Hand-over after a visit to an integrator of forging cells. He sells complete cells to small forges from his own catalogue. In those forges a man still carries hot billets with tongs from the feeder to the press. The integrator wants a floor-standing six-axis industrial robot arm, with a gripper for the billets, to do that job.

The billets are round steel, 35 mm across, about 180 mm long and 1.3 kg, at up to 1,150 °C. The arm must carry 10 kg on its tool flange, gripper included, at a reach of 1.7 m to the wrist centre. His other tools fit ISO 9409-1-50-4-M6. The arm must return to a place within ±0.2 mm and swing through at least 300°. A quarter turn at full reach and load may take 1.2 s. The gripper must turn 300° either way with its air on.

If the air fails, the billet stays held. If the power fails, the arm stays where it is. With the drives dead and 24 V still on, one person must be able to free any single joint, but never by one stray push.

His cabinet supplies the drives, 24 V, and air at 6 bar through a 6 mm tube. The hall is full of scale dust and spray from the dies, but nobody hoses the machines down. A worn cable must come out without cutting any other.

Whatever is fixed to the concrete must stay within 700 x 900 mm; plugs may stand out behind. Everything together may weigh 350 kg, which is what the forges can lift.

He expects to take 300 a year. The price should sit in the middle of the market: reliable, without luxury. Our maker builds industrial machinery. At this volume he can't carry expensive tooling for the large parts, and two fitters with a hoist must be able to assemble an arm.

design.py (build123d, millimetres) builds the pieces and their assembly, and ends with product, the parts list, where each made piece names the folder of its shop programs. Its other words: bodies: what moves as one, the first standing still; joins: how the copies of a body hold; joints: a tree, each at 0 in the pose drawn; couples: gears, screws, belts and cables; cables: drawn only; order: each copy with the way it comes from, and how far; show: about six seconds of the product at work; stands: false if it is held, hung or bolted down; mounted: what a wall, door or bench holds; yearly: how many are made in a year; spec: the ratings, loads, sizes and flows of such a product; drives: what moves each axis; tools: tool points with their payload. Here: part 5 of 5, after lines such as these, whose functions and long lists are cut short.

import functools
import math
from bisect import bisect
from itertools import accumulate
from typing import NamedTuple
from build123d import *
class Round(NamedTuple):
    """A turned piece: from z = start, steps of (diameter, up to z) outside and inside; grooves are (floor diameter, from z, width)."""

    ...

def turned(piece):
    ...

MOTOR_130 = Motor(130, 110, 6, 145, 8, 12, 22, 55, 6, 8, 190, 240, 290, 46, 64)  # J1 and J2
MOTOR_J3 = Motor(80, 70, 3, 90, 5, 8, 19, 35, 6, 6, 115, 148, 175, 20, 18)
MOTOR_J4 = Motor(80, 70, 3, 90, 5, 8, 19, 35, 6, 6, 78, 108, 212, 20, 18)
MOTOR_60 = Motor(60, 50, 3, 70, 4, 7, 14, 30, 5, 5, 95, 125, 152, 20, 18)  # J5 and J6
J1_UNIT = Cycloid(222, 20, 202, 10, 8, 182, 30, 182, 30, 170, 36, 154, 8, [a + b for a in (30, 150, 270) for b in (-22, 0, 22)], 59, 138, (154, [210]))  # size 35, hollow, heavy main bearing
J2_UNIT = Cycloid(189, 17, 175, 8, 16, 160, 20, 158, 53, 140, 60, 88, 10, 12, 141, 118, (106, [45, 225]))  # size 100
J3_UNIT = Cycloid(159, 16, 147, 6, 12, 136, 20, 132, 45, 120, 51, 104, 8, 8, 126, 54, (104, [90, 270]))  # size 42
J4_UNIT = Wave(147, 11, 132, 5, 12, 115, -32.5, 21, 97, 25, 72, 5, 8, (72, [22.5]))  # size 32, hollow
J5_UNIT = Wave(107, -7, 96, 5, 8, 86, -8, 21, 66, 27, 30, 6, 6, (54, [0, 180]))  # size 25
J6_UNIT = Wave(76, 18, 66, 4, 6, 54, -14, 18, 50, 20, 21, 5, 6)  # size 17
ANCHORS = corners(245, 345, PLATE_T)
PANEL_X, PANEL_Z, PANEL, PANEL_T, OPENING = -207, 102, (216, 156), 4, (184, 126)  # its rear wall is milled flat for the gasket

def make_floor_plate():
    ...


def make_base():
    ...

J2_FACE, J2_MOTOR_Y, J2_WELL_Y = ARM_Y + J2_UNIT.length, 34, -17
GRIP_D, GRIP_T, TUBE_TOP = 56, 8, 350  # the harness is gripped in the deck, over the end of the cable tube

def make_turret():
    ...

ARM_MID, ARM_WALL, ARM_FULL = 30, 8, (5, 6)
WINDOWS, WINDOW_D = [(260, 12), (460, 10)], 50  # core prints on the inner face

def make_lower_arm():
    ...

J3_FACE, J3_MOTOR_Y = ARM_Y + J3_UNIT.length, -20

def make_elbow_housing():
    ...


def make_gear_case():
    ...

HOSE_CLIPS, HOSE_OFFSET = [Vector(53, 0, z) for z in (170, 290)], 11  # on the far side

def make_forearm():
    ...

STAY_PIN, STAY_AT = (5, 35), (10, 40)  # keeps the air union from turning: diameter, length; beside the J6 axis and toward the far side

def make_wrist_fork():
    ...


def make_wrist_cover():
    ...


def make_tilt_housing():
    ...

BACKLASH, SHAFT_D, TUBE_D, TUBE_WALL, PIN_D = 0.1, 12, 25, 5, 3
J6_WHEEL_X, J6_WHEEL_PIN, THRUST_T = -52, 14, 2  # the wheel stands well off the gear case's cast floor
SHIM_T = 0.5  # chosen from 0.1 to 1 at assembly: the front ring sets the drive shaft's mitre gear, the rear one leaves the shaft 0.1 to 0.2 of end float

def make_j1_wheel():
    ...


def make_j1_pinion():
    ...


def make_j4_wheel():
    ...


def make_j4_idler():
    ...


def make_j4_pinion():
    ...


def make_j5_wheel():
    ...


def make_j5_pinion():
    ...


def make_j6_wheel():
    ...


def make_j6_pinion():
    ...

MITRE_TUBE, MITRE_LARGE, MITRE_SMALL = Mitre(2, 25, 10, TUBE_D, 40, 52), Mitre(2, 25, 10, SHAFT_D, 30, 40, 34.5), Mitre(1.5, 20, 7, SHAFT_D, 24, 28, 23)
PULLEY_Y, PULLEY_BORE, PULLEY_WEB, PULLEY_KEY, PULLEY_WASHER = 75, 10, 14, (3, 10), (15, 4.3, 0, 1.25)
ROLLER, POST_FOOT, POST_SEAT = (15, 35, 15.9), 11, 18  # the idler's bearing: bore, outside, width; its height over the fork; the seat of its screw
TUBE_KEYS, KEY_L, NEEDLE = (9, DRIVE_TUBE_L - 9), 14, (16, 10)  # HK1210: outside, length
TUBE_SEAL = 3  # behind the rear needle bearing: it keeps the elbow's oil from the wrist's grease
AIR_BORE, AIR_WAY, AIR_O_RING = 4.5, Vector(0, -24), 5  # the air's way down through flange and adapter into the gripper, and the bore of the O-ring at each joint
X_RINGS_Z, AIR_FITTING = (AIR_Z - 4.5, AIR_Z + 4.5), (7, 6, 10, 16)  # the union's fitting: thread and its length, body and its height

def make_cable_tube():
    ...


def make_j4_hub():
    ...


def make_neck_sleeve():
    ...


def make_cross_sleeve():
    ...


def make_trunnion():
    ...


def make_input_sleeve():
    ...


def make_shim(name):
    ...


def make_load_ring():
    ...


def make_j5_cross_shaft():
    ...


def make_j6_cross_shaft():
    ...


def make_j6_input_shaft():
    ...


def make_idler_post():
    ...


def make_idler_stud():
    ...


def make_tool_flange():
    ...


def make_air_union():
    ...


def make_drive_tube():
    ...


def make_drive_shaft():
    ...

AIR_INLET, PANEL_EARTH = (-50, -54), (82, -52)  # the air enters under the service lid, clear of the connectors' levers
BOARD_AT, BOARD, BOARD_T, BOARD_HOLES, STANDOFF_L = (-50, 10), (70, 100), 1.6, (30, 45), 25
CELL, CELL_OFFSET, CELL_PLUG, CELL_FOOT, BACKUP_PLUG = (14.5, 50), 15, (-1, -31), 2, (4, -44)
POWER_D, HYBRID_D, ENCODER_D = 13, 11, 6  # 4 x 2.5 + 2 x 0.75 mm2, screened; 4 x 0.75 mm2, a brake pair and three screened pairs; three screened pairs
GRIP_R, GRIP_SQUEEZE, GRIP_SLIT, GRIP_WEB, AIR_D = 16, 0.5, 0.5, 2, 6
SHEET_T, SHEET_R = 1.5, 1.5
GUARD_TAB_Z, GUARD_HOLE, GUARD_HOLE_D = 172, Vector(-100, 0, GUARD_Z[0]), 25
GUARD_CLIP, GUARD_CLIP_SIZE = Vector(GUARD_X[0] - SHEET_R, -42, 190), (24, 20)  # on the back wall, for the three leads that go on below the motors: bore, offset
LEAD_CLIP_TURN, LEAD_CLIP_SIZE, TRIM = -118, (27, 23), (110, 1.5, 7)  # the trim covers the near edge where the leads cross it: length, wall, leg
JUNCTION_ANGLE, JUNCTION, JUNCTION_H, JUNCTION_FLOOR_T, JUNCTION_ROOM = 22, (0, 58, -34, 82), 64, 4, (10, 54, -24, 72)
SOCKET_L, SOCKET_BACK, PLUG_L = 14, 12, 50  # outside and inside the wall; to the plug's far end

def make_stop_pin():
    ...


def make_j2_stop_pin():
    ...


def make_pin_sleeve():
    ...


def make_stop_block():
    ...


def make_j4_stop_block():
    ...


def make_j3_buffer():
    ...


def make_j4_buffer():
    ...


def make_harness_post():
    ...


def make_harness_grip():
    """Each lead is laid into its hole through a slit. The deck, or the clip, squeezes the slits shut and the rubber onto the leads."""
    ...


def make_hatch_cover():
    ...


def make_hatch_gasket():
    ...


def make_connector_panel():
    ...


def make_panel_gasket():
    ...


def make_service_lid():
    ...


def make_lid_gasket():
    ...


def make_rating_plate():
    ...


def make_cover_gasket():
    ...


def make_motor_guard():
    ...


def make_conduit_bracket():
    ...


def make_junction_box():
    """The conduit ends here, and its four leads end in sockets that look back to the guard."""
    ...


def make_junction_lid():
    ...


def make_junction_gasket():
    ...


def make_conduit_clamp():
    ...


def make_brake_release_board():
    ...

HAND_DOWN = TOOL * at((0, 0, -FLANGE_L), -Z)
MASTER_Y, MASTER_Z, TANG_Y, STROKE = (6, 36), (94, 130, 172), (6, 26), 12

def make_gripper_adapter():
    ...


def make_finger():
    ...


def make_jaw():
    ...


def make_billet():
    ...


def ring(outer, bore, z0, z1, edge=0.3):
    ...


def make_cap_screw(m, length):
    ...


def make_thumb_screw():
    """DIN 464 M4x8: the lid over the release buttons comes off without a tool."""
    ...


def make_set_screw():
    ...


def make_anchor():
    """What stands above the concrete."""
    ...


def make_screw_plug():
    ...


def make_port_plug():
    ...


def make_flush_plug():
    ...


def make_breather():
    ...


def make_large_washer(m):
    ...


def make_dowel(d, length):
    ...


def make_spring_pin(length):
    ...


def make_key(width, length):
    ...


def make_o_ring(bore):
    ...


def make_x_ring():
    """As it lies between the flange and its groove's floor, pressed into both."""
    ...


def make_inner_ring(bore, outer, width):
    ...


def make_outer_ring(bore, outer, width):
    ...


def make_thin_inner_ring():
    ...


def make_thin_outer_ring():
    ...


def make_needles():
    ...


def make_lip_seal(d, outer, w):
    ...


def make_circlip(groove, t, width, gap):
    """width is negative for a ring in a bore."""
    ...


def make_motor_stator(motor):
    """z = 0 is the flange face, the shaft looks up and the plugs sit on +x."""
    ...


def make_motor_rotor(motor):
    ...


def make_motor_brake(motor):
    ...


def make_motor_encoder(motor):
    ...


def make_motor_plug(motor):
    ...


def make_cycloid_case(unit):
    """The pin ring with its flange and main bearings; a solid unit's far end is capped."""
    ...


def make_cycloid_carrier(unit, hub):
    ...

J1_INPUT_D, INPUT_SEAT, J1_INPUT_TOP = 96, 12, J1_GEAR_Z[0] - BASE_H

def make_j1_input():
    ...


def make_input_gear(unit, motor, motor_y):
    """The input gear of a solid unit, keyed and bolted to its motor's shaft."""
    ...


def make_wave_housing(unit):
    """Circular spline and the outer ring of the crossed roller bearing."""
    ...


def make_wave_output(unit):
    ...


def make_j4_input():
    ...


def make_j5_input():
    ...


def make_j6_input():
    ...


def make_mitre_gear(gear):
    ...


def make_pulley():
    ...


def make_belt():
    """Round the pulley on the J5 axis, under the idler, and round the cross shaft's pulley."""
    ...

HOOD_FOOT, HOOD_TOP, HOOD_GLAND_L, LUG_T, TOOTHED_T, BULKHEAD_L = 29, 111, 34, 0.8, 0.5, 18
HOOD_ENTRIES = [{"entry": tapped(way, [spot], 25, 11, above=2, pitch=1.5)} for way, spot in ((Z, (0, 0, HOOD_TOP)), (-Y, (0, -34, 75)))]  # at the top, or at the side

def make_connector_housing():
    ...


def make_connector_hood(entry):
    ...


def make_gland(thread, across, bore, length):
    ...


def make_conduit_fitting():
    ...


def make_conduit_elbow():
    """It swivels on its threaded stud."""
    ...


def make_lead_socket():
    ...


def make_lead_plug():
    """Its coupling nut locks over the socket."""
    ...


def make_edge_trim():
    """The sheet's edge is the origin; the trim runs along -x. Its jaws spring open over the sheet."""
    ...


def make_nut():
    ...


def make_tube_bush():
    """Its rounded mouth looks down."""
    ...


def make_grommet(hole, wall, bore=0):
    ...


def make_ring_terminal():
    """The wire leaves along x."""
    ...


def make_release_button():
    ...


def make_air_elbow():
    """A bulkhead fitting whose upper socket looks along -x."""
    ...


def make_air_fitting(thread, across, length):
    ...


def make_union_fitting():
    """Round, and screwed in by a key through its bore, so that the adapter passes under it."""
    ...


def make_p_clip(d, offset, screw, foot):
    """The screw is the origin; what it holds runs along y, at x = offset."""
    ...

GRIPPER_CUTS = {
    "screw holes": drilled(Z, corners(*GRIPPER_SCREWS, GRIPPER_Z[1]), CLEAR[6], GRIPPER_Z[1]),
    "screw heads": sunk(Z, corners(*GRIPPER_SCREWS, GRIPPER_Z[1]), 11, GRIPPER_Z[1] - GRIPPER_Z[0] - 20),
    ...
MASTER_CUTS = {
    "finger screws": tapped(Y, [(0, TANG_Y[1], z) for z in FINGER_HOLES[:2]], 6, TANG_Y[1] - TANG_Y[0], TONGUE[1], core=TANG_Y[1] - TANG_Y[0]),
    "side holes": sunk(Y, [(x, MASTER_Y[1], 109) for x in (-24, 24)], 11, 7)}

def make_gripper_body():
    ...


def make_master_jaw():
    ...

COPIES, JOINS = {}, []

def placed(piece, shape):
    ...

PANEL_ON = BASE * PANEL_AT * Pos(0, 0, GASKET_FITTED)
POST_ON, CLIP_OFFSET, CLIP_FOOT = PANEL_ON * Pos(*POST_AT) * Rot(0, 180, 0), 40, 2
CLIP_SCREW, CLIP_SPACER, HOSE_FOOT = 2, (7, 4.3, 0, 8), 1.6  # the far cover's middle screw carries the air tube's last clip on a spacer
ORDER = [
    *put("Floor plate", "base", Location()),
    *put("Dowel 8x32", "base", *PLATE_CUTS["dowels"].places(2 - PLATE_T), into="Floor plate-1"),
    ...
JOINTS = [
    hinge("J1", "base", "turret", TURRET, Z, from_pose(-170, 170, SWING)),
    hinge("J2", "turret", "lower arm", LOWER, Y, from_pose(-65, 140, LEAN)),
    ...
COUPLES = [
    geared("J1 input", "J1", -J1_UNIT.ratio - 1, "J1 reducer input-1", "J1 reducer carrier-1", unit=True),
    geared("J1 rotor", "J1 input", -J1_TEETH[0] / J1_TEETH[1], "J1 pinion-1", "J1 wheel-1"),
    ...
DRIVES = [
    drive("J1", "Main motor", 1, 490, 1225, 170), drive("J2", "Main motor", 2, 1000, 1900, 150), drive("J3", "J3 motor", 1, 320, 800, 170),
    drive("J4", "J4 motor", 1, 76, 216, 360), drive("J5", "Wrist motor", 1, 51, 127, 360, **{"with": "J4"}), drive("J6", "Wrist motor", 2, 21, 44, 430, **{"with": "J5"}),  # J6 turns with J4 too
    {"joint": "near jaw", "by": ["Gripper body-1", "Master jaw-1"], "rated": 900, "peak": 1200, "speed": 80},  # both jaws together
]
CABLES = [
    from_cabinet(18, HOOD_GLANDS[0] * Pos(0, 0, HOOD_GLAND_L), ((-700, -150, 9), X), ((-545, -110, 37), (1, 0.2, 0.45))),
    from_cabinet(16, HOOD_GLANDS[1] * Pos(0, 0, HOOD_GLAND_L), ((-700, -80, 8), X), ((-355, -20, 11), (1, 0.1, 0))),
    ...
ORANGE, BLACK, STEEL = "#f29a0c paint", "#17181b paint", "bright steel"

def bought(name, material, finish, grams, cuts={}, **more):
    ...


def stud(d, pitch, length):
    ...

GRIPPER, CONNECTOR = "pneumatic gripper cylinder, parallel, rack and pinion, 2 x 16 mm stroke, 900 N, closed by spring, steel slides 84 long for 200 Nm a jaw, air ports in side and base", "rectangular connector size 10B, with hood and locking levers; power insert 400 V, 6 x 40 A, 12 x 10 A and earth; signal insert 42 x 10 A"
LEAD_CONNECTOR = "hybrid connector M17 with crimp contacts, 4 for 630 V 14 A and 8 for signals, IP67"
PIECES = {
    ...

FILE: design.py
    "Set screw M5x6": {"bought": "ISO4026 M5x6"}, "Washer M16": {"bought": "ISO7089 M16"}, "Standoff": {"bought": f"STANDOFF M3x{STANDOFF_L}"},
    "Key 5x14": bought("parallel key DIN 6885 A 5 x 5 x 14", "steel C45", STEEL, 3), "Key 3x10": bought("parallel key DIN 6885 A 3 x 3 x 10", "steel C45", STEEL, 0.7),
    "Thumb screw": bought("knurled thumb screw DIN 464 M4x8", "steel", "zinc steel", 8, threads=stud(4, 0.7, 8)),
    "Anchor": bought("wedge anchor M16 with nut and washer", "steel", "blackened steel", 120),
    "Screw plug": bought("screw plug DIN 908 M10x1", "steel", "blackened steel", 7.3, threads=stud(10, 1, 8)),
    "Flush plug": bought("taper screw plug DIN 906 M10x1", "steel", "blackened steel", 3.9, threads=stud(10, 1, 8)),
    "Port plug": bought("blanking plug M10x1 with sealing ring, short", "steel", "blackened steel", 4.6, threads=stud(10, 1, 4)),
    "Breather": bought("breather valve M10x1 for gear units, oil-tight in every attitude, opens at 0.2 bar", "brass", "nickel", 12, threads=stud(10, 1, 8)),
    "Cable gland": bought("cable gland M25x1.5, for 9 to 17 mm", "PA6", "black plastic", 18, threads=stud(25, 1.5, 9)),
    "Encoder gland": bought("cable gland M16x1.5, for 4.5 to 10 mm", "PA6", "black plastic", 7, threads=stud(16, 1.5, 9)),
    **{f"Air {piece}": bought(f"push-in bulkhead {kind} M12x1, 6 mm tube, 10 bar", "brass", "nickel", 28, threads=stud(12, 1, BULKHEAD_L)) for piece, kind in (("bulkhead", "union"), ("elbow", "swivel elbow"))},
    "Air fitting": bought("push-in fitting M7, 6 mm tube, round with a 4 mm hexagon socket, 10 bar", "brass", "nickel", 7, threads=stud(AIR_FITTING[0], 1, AIR_FITTING[1])),
    "X-ring": bought("X-ring seal AS568-037, 63.22 x 1.78, fkm 70 Shore A", "rubber", "black rubber", 1), "Stay pin": bought("hardened dowel pin 5 m6 x 35, steel, ISO 8734", "bearing steel 100Cr6", STEEL, 5.4),
    "Wrist clip": bought("P-clip 6 mm, band 12 wide, M4", "steel", "zinc steel", 4), "Clip spacer": bought("round steel spacer M4 x 8, bore 4.3, outside 7", "steel", "zinc steel", 1.5),
    "Conduit fitting": bought("flange fitting for 40 mm corrugated conduit, with locking ring and seal", "PA6", "black plastic", 45),
    "Conduit elbow": bought("swivel fitting M36x2, 45 degrees, for 40 mm corrugated conduit, with locking ring and a strain relief seal for four 11 mm leads", "PA6", "black plastic", 60, threads=stud(36, 2, JUNCTION_ROOM[0])),
    "Lead socket": bought(f"panel socket of a {LEAD_CONNECTOR}, thread M16x1.5", "zinc", "nickel", 24, threads=stud(16, 1.5, SOCKET_BACK)),
    "Lead plug": bought(f"cable plug of a {LEAD_CONNECTOR}, for 9 to 12 mm", "zinc", "black plastic", 48),
    "Lead clip": bought("rubber-lined P-clip 27 mm, band 12 wide, M5", "steel", "black rubber", 12), "Guard clip": bought("rubber-lined P-clip 24 mm, band 12 wide, M5", "steel", "black rubber", 11),
    "Edge trim": bought(f"clip-on edge trim with a core of spring steel clips, for 1 to 2 mm, {TRIM[0]} long", "rubber", "black rubber", 7), "Nut M5": {"bought": "ISO4032 M5"},
    "Tube bush": bought("insulating bush with a rounded mouth, 46 x 50", "PA6", "black plastic", 4), "Harness clip": bought("P-clip 56 mm, band 12 wide, M6", "steel", "zinc steel", 20),
    "Small grommet": bought("slit rubber grommet 11 x 25, for a 1.5 mm wall", "rubber", "black rubber", 3.5),
    "Window plug": bought("blind rubber grommet 50, for an 8 mm wall", "rubber", "black rubber", 28),
    "Toothed washer": bought("serrated lock washer DIN 6798 A 4.3", "spring steel", "zinc steel", 0.2), "Toothed washer M5": bought("serrated lock washer DIN 6798 A 5.3", "spring steel", "zinc steel", 0.3),
    "Ring terminal": bought("crimp ring terminal M4, bare, 1.5-2.5 mm2", "copper", "tin", 0.74),
    "Release button": bought("tactile switch 6 x 6 x 7, 24 V 50 mA", "PA6", "black plastic", 0.3), "Washer M8": bought("hardened washer DIN 433 8.4 x 15 x 1.6", "steel", "blackened steel", 1.5),
    "Hose clip": bought("P-clip 6 mm, band 12 wide, M5", "steel", "zinc steel", 4), "Cell clip": bought("P-clip 14 mm, band 12 wide, M3", "PA6", "black plastic", 2),
    "Lithium cell": bought("primary lithium cell ER14505, 3.6 V 2.4 Ah, with lead and plug", "steel", "#6a3d9a plastic", 19),
    "Connector housing": bought(CONNECTOR, "aluminium", "dark grey paint", 190), "Hood gland": bought("metal cable gland M25x1.5", "brass", "nickel", 70, threads=stud(25, 1.5, 9)),
    **{hood: bought(CONNECTOR, "aluminium", "dark grey paint", 260, entry) for hood, entry in zip(("Power hood", "Signal hood"), HOOD_ENTRIES)},
    "Gripper body": bought(GRIPPER, "aluminium", "#74756e paint", 1900, GRIPPER_CUTS), "Master jaw": bought(GRIPPER, "steel", "blackened steel", 650, MASTER_CUTS),
    "Billet": bought("steel billet 35 x 178", "steel", "steel", 1340, prop=True),
}
BODIES = {"base": []}
for piece, copies in COPIES.items():
    for k, (place, link) in enumerate(copies):
        BODIES.setdefault(link, []).append(f"{piece}-{k + 1}")

if __name__ == "__main__":
    assembly = Compound(children=[
        *placed("Floor plate", make_floor_plate()),  # Floor plate
        *placed("Base", make_base()),  # Base
        *placed("Turret", make_turret()),  # Turret
        *placed("Lower arm", make_lower_arm()),  # Lower arm
        *placed("Elbow housing", make_elbow_housing()),  # Elbow housing
        *placed("Gear case", make_gear_case()),  # Gear case
        *placed("Forearm", make_forearm()),  # Forearm
        *placed("Wrist fork", make_wrist_fork()),  # Wrist fork
        *placed("Wrist cover", make_wrist_cover()),  # Wrist cover
        *placed("Tilt housing", make_tilt_housing()),  # Tilt housing
        *placed("J1 wheel", make_j1_wheel()),  # J1 wheel
        *placed("J1 pinion", make_j1_pinion()),  # J1 pinion
        *placed("J4 wheel", make_j4_wheel()),  # J4 wheel
        *placed("J4 idler", make_j4_idler()),  # J4 idler
        *placed("J4 pinion", make_j4_pinion()),  # J4 pinion
        *placed("J5 wheel", make_j5_wheel()),  # J5 wheel
        *placed("J5 pinion", make_j5_pinion()),  # J5 pinion
        *placed("J6 wheel", make_j6_wheel()),  # J6 wheel
        *placed("J6 pinion", make_j6_pinion()),  # J6 pinion
        *placed("Drive tube", make_drive_tube()),  # Drive tube
        *placed("Drive shaft", make_drive_shaft()),  # Drive shaft
        *placed("Cable tube", make_cable_tube()),  # Cable tube
        *placed("J5 cross shaft", make_j5_cross_shaft()),  # J5 cross shaft
        *placed("J6 cross shaft", make_j6_cross_shaft()),  # J6 cross shaft
        *placed("J6 input shaft", make_j6_input_shaft()),  # J6 input shaft
        *placed("Trunnion", make_trunnion()),  # Trunnion
        *placed("Idler post", make_idler_post()),  # Idler post
        *placed("Idler stud", make_idler_stud()),  # Idler stud
        *placed("Neck sleeve", make_neck_sleeve()),  # Neck sleeve
        *placed("Cross sleeve", make_cross_sleeve()),  # Cross sleeve
        *placed("Input sleeve", make_input_sleeve()),  # Input sleeve
        *placed("Neck shim", make_shim("Neck shim")),  # Neck shim
        *placed("Cross shim", make_shim("Cross shim")),  # Cross shim
        *placed("Trunnion shim", make_shim("Trunnion shim")),  # Trunnion shim
        *placed("Input shim", make_shim("Input shim")),  # Input shim
        *placed("Load ring", make_load_ring()),  # Load ring
        *placed("Gripper adapter", make_gripper_adapter()),  # Gripper adapter
        *placed("J4 hub", make_j4_hub()),  # J4 hub
        *placed("Rating plate", make_rating_plate()),  # Rating plate
        *placed("Tool flange", make_tool_flange()),  # Tool flange
        *placed("Air union", make_air_union()),  # Air union
        *placed("Finger", make_finger()),  # Finger
        *placed("Stop block", make_stop_block()),  # Stop block
        *placed("J4 stop block", make_j4_stop_block()),  # J4 stop block
        *placed("Stop pin", make_stop_pin()),  # Stop pin
        *placed("J2 stop pin", make_j2_stop_pin()),  # J2 stop pin
        *placed("Pin sleeve", make_pin_sleeve()),  # Pin sleeve
        *placed("J3 buffer", make_j3_buffer()),  # J3 buffer
        *placed("J4 buffer", make_j4_buffer()),  # J4 buffer
        *placed("Harness post", make_harness_post()),  # Harness post
        *placed("Harness grip", make_harness_grip()),  # Harness grip
        *placed("Hatch cover", make_hatch_cover()),  # Hatch cover
        *placed("Hatch gasket", make_hatch_gasket()),  # Hatch gasket
        *placed("Service lid", make_service_lid()),  # Service lid
        *placed("Motor guard", make_motor_guard()),  # Motor guard
        *placed("Connector panel", make_connector_panel()),  # Connector panel
        *placed("Conduit bracket", make_conduit_bracket()),  # Conduit bracket
        *placed("Panel gasket", make_panel_gasket()),  # Panel gasket
        *placed("Lid gasket", make_lid_gasket()),  # Lid gasket
        *placed("Junction gasket", make_junction_gasket()),  # Junction gasket
        *placed("Cover gasket", make_cover_gasket()),  # Cover gasket
        *placed("Conduit clamp", make_conduit_clamp()),  # Conduit clamp
        *placed("Junction box", make_junction_box()),  # Junction box
        *placed("Junction lid", make_junction_lid()),  # Junction lid
        *placed("Jaw", make_jaw()),  # Jaw
        *placed("Brake release board", make_brake_release_board()),  # Brake release board
        *placed("Main motor stator", make_motor_stator(MOTOR_130)),  # Main motor stator
        *placed("Main motor rotor", make_motor_rotor(MOTOR_130)),  # Main motor rotor
        *placed("Main motor brake", make_motor_brake(MOTOR_130)),  # Main motor brake
        *placed("Main motor encoder", make_motor_encoder(MOTOR_130)),  # Main motor encoder
        *placed("Main motor plug", make_motor_plug(MOTOR_130)),  # Main motor plug
        *placed("J3 motor stator", make_motor_stator(MOTOR_J3)),  # J3 motor stator
        *placed("J3 motor rotor", make_motor_rotor(MOTOR_J3)),  # J3 motor rotor
        *placed("J3 motor brake", make_motor_brake(MOTOR_J3)),  # J3 motor brake
        *placed("J3 motor encoder", make_motor_encoder(MOTOR_J3)),  # J3 motor encoder
        *placed("J3 motor plug", make_motor_plug(MOTOR_J3)),  # J3 motor plug
        *placed("J4 motor stator", make_motor_stator(MOTOR_J4)),  # J4 motor stator
        *placed("J4 motor rotor", make_motor_rotor(MOTOR_J4)),  # J4 motor rotor
        *placed("J4 motor brake", make_motor_brake(MOTOR_J4)),  # J4 motor brake
        *placed("J4 motor encoder", make_motor_encoder(MOTOR_J4)),  # J4 motor encoder
        *placed("J4 motor plug", make_motor_plug(MOTOR_J4)),  # J4 motor plug
        *placed("Wrist motor stator", make_motor_stator(MOTOR_60)),  # Wrist motor stator
        *placed("Wrist motor rotor", make_motor_rotor(MOTOR_60)),  # Wrist motor rotor
        *placed("Wrist motor brake", make_motor_brake(MOTOR_60)),  # Wrist motor brake
        *placed("Wrist motor encoder", make_motor_encoder(MOTOR_60)),  # Wrist motor encoder
        *placed("Wrist motor plug", make_motor_plug(MOTOR_60)),  # Wrist motor plug
        *placed("J1 reducer case", make_cycloid_case(J1_UNIT)),  # J1 reducer case
        *placed("J1 reducer carrier", make_cycloid_carrier(J1_UNIT, J1_INPUT_D)),  # J1 reducer carrier
        *placed("J1 reducer input", make_j1_input()),  # J1 reducer input
        *placed("J2 reducer case", make_cycloid_case(J2_UNIT)),  # J2 reducer case
        *placed("J2 reducer carrier", make_cycloid_carrier(J2_UNIT, MOTOR_130.shaft + 12)),  # J2 reducer carrier
        *placed("J2 reducer input", make_input_gear(J2_UNIT, MOTOR_130, J2_MOTOR_Y)),  # J2 reducer input
        *placed("J3 reducer case", make_cycloid_case(J3_UNIT)),  # J3 reducer case
        *placed("J3 reducer carrier", make_cycloid_carrier(J3_UNIT, MOTOR_J3.shaft + 12)),  # J3 reducer carrier
        *placed("J3 reducer input", make_input_gear(J3_UNIT, MOTOR_J3, J3_MOTOR_Y)),  # J3 reducer input
        *placed("J4 reducer housing", make_wave_housing(J4_UNIT)),  # J4 reducer housing
        *placed("J4 reducer output", make_wave_output(J4_UNIT)),  # J4 reducer output
        *placed("J4 reducer input", make_j4_input()),  # J4 reducer input
        *placed("J5 reducer housing", make_wave_housing(J5_UNIT)),  # J5 reducer housing
        *placed("J5 reducer output", make_wave_output(J5_UNIT)),  # J5 reducer output
        *placed("J5 reducer input", make_j5_input()),  # J5 reducer input
        *placed("J6 reducer housing", make_wave_housing(J6_UNIT)),  # J6 reducer housing
        *placed("J6 reducer output", make_wave_output(J6_UNIT)),  # J6 reducer output
        *placed("J6 reducer input", make_j6_input()),  # J6 reducer input
        *placed("Tube mitre gear", make_mitre_gear(MITRE_TUBE)),  # Tube mitre gear
        *placed("Large mitre gear", make_mitre_gear(MITRE_LARGE)),  # Large mitre gear
        *placed("Small mitre gear", make_mitre_gear(MITRE_SMALL)),  # Small mitre gear
        *placed("Pulley", make_pulley()),  # Pulley
        *placed("Belt", make_belt()),  # Belt
        *placed("Bearing 6001 inner", make_inner_ring(12, 28, 8)),  # Bearing 6001 inner
        *placed("Bearing 6001 outer", make_outer_ring(12, 28, 8)),  # Bearing 6001 outer
        *placed("Bearing 6001-2RS inner", make_inner_ring(12, 28, 8)),  # Bearing 6001-2RS inner
        *placed("Bearing 6001-2RS outer", make_outer_ring(12, 28, 8)),  # Bearing 6001-2RS outer
        *placed("Bearing 6005 inner", make_inner_ring(25, 47, 12)),  # Bearing 6005 inner
        *placed("Bearing 6005 outer", make_outer_ring(25, 47, 12)),  # Bearing 6005 outer
        *placed("Bearing 6805 inner", make_inner_ring(25, 37, 7)),  # Bearing 6805 inner
        *placed("Bearing 6805 outer", make_outer_ring(25, 37, 7)),  # Bearing 6805 outer
        *placed("Bearing 61812 inner", make_thin_inner_ring()),  # Bearing 61812 inner
        *placed("Bearing 61812 outer", make_thin_outer_ring()),  # Bearing 61812 outer
        *placed("Bearing 3202 inner", make_inner_ring(*ROLLER)),  # Bearing 3202 inner
        *placed("Bearing 3202 outer", make_outer_ring(*ROLLER)),  # Bearing 3202 outer
        *placed("Steady bush", ring(TUBE_D - 2 * TUBE_WALL - 0.05, SHAFT_D + 0.08, -10, 10)),  # Steady bush
        *placed("Bearing 12x16 inner", make_needles()),  # Bearing 12x16 inner
        *placed("Bearing 12x16 outer", ring(NEEDLE[0], 15, 0, NEEDLE[1], 0.2)),  # Bearing 12x16 outer
        *placed("Thrust washer", ring(24, SHAFT_D + 0.2, 0.04, THRUST_T - 0.04, 0.2)),  # Thrust washer
        *placed("Shim ring", ring(18, SHAFT_D + 0.1, 0, SHIM_T, 0.05)),  # Shim ring
        *placed("Pulley washer", ring(*PULLEY_WASHER, 0.1)),  # Pulley washer
        *placed("Lip seal 12x16", make_lip_seal(12, 16, TUBE_SEAL)),  # Lip seal 12x16
        *placed("Lip seal 12x22", make_lip_seal(12, 22, 7)),  # Lip seal 12x22
        *placed("Lip seal 25x40", make_lip_seal(25, 40, 7)),  # Lip seal 25x40
        *placed("Lip seal 50x72", make_lip_seal(50, 72, 8)),  # Lip seal 50x72
        *placed("Lip seal 140x160", make_lip_seal(140, 160, 13)),  # Lip seal 140x160
        *placed("Circlip bore 47", make_circlip(49.5, 1.75, -4.4, 7.3)),  # Circlip bore 47
        *placed("Circlip shaft 12", make_circlip(11.5, 1, 1.8, 3.3)),  # Circlip shaft 12
        *placed("Circlip shaft 25", make_circlip(24, 1.2, 3, 4.2)),  # Circlip shaft 25

        *placed("Spring pin 3x24", make_spring_pin(24)),  # Spring pin 3x24
        *placed("Spring pin 3x30", make_spring_pin(30)),  # Spring pin 3x30
        *placed("Large washer M5", make_large_washer(5)),  # Large washer M5
        *placed("Large washer M6", make_large_washer(6)),  # Large washer M6
        *placed("Large washer M8", make_large_washer(8)),  # Large washer M8
        *placed("X-ring", make_x_ring()),  # X-ring
        *placed("O-ring 5x2", make_o_ring(AIR_O_RING)),  # O-ring 5x2
        *placed("O-ring 39x2", make_o_ring(39)),  # O-ring 39x2
        *placed("O-ring 51x2", make_o_ring(51)),  # O-ring 51x2
        *placed("O-ring 52x2", make_o_ring(52)),  # O-ring 52x2
        *placed("O-ring 53x2", make_o_ring(53)),  # O-ring 53x2
        *placed("O-ring 54x2", make_o_ring(54)),  # O-ring 54x2
        *placed("O-ring 72x2", make_o_ring(72)),  # O-ring 72x2
        *placed("O-ring 83x2", make_o_ring(83)),  # O-ring 83x2
        *placed("O-ring 112x2", make_o_ring(112)),  # O-ring 112x2
        *placed("O-ring 118x2", make_o_ring(118)),  # O-ring 118x2
        *placed("O-ring 133x2", make_o_ring(133)),  # O-ring 133x2
        *placed("O-ring 138x2", make_o_ring(138)),  # O-ring 138x2
        *placed("O-ring 157x2", make_o_ring(157)),  # O-ring 157x2
        *placed("O-ring 179x2", make_o_ring(179)),  # O-ring 179x2
        *placed("Stay pin", make_dowel(*STAY_PIN)),  # Stay pin
        *placed("Dowel 6x16", make_dowel(6, 16)),  # Dowel 6x16
        *placed("Dowel 8x32", make_dowel(8, 32)),  # Dowel 8x32
        *placed("Set screw M5x6", make_set_screw()),  # Set screw M5x6
        *placed("Thumb screw", make_thumb_screw()),  # Thumb screw
        *placed("Washer M16", ring(30, 17, 0, 3)),  # Washer M16
        *placed("Washer M8", ring(15, 8.4, 0, 1.6, 0.2)),  # Washer M8
        *placed("Toothed washer", ring(8, 4.3, 0, TOOTHED_T, 0.05)),  # Toothed washer
        *placed("Toothed washer M5", ring(10, 5.3, 0, TOOTHED_T, 0.05)),  # Toothed washer M5
        *placed("Standoff", ring(4.2, 3, 0, STANDOFF_L, 0.1)),  # Standoff
        *placed("Key 5x14", make_key(5, KEY_L)),  # Key 5x14
        *placed("Key 3x10", make_key(*PULLEY_KEY)),  # Key 3x10
        *placed("Anchor", make_anchor()),  # Anchor
        *placed("Screw plug", make_screw_plug()),  # Screw plug
        *placed("Flush plug", make_flush_plug()),  # Flush plug
        *placed("Port plug", make_port_plug()),  # Port plug
        *placed("Breather", make_breather()),  # Breather
        *placed("Cable gland", make_gland(25, 30, 17, 30)),  # Cable gland
        *placed("Encoder gland", make_gland(16, 19, 10, 24)),  # Encoder gland
        *placed("Air bulkhead", make_air_fitting(12, 17, BULKHEAD_L)),  # Air bulkhead
        *placed("Air elbow", make_air_elbow()),  # Air elbow
        *placed("Air fitting", make_union_fitting()),  # Air fitting
        *placed("Conduit fitting", make_conduit_fitting()),  # Conduit fitting
        *placed("Conduit elbow", make_conduit_elbow()),  # Conduit elbow
        *placed("Lead socket", make_lead_socket()),  # Lead socket
        *placed("Lead plug", make_lead_plug()),  # Lead plug
        *placed("Lead clip", make_p_clip(*LEAD_CLIP_SIZE, 5, CLIP_FOOT)),  # Lead clip
        *placed("Guard clip", make_p_clip(*GUARD_CLIP_SIZE, 5, CLIP_FOOT)),  # Guard clip
        *placed("Edge trim", make_edge_trim()),  # Edge trim
        *placed("Nut M5", make_nut()),  # Nut M5
        *placed("Tube bush", make_tube_bush()),  # Tube bush
        *placed("Harness clip", make_p_clip(GRIP_D, CLIP_OFFSET, 6, CLIP_FOOT)),  # Harness clip
        *placed("Small grommet", make_grommet(GUARD_HOLE_D, SHEET_T, HYBRID_D)),  # Small grommet
        *placed("Window plug", make_grommet(WINDOW_D, ARM_WALL)),  # Window plug
        *placed("Ring terminal", make_ring_terminal()),  # Ring terminal
        *placed("Release button", make_release_button()),  # Release button
        *placed("Hose clip", make_p_clip(6.2, HOSE_OFFSET, 5, HOSE_FOOT)),  # Hose clip
        *placed("Wrist clip", make_p_clip(AIR_D, HOSE_OFFSET, 4, HOSE_FOOT)),  # Wrist clip
        *placed("Clip spacer", ring(*CLIP_SPACER, 0.1)),  # Clip spacer
        *placed("Cell clip", make_p_clip(CELL[0], CELL_OFFSET, 3, CELL_FOOT)),  # Cell clip
        *placed("Lithium cell", turned(Round(0, [CELL]))),  # Lithium cell
        *placed("Connector housing", make_connector_housing()),  # Connector housing
        *placed("Hood gland", make_gland(25, 32, 18.5, HOOD_GLAND_L)),  # Hood gland
        *placed("Power hood", make_connector_hood(HOOD_ENTRIES[0])),  # Power hood
        *placed("Signal hood", make_connector_hood(HOOD_ENTRIES[1])),  # Signal hood
        *placed("Gripper body", make_gripper_body()),  # Gripper body
        *placed("Master jaw", make_master_jaw()),  # Master jaw
        *placed("Billet", make_billet()),  # Billet
        *placed("Screw M3x5", make_cap_screw(3, 5)),  # Screw M3x5
        *placed("Screw M3x8", make_cap_screw(3, 8)),  # Screw M3x8
        *placed("Screw M4x5", make_cap_screw(4, 5)),  # Screw M4x5
        *placed("Screw M4x8", make_cap_screw(4, 8)),  # Screw M4x8
        *placed("Screw M4x10", make_cap_screw(4, 10)),  # Screw M4x10
        *placed("Screw M4x12", make_cap_screw(4, 12)),  # Screw M4x12
        *placed("Screw M4x16", make_cap_screw(4, 16)),  # Screw M4x16
        *placed("Screw M4x25", make_cap_screw(4, 25)),  # Screw M4x25
        *placed("Screw M4x35", make_cap_screw(4, 35)),  # Screw M4x35
        *placed("Screw M4x40", make_cap_screw(4, 40)),  # Screw M4x40
        *placed("Screw M4x50", make_cap_screw(4, 50)),  # Screw M4x50
        *placed("Screw M5x8", make_cap_screw(5, 8)),  # Screw M5x8
        *placed("Screw M5x10", make_cap_screw(5, 10)),  # Screw M5x10
        *placed("Screw M5x12", make_cap_screw(5, 12)),  # Screw M5x12
        *placed("Screw M5x16", make_cap_screw(5, 16)),  # Screw M5x16
        *placed("Screw M5x20", make_cap_screw(5, 20)),  # Screw M5x20
        *placed("Screw M5x25", make_cap_screw(5, 25)),  # Screw M5x25
        *placed("Screw M5x30", make_cap_screw(5, 30)),  # Screw M5x30
        *placed("Screw M6x12", make_cap_screw(6, 12)),  # Screw M6x12
        *placed("Screw M6x16", make_cap_screw(6, 16)),  # Screw M6x16
        *placed("Screw M6x20", make_cap_screw(6, 20)),  # Screw M6x20
        *placed("Screw M6x25", make_cap_screw(6, 25)),  # Screw M6x25
        *placed("Screw M6x30", make_cap_screw(6, 30)),  # Screw M6x30
        *placed("Screw M6x35", make_cap_screw(6, 35)),  # Screw M6x35
        *placed("Screw M6x55", make_cap_screw(6, 55)),  # Screw M6x55
        *placed("Screw M8x20", make_cap_screw(8, 20)),  # Screw M8x20
        *placed("Screw M8x25", make_cap_screw(8, 25)),  # Screw M8x25
        *placed("Screw M8x30", make_cap_screw(8, 30)),  # Screw M8x30
        *placed("Screw M8x50", make_cap_screw(8, 50)),  # Screw M8x50
        *placed("Screw M8x90", make_cap_screw(8, 90)),  # Screw M8x90
        *placed("Screw M8x100", make_cap_screw(8, 100)),  # Screw M8x100
        *placed("Screw M10x35", make_cap_screw(10, 35)),  # Screw M10x35
        *placed("Screw M10x45", make_cap_screw(10, 45)),  # Screw M10x45
        *placed("Screw M16x45", make_cap_screw(16, 45)),  # Screw M16x45
    ])

product = {
    "name": "Six-axis industrial robot arm with billet gripper",
    "yearly": 300,
    "pieces": PIECES,
    "bodies": BODIES,
    "joins": JOINS,
    "joints": JOINTS,
    "couples": COUPLES,
    "drives": DRIVES,
    "tools": [{"on": "Tool flange-1", "at": HAND_DOWN.position, "payload_kg": 10}],
    "cables": CABLES,
    "order": ORDER,
    "stands": False,
    "mounted": ["Floor plate-1", *[f"Anchor-{k + 1}" for k in range(len(ANCHORS))]],
    "show": [
        {"move": {"near jaw": STROKE}, "seconds": 0.3}, {"move": {"near jaw": 0}, "seconds": 0.3},
        {"move": {"J2": -30, "J3": 8, "J5": 22}, "seconds": 0.9},
        {"move": {"J1": 100, "J2": -22, "J3": -8, "J4": 90, "J5": -30, "J6": 90}, "seconds": 1.5},
        {"move": {"J1": 100, "J2": 14, "J3": -14, "J4": 0, "J5": -90, "J6": 180}, "seconds": 1.2},
        {"move": {"J1": 45, "J2": -30, "J3": 8, "J5": 22, "J6": 90}, "seconds": 1.2},
        {"move": {"J1": 0, "J2": 0, "J3": 0, "J5": 0, "J6": 0}, "seconds": 1}],
    "spec": {
        "grams": 290000,
        "mates": [["Tool flange-1", "PCD 50"]],
        "flows": [{"of": "air", "bar": 6, "in": (PANEL_ON * Pos(*AIR_INLET, PANEL_T + 5)).position, "out": (HAND_DOWN * GRIPPER_CUTS["base port"].places(-5)[0]).position, "bore": 4}]},
}
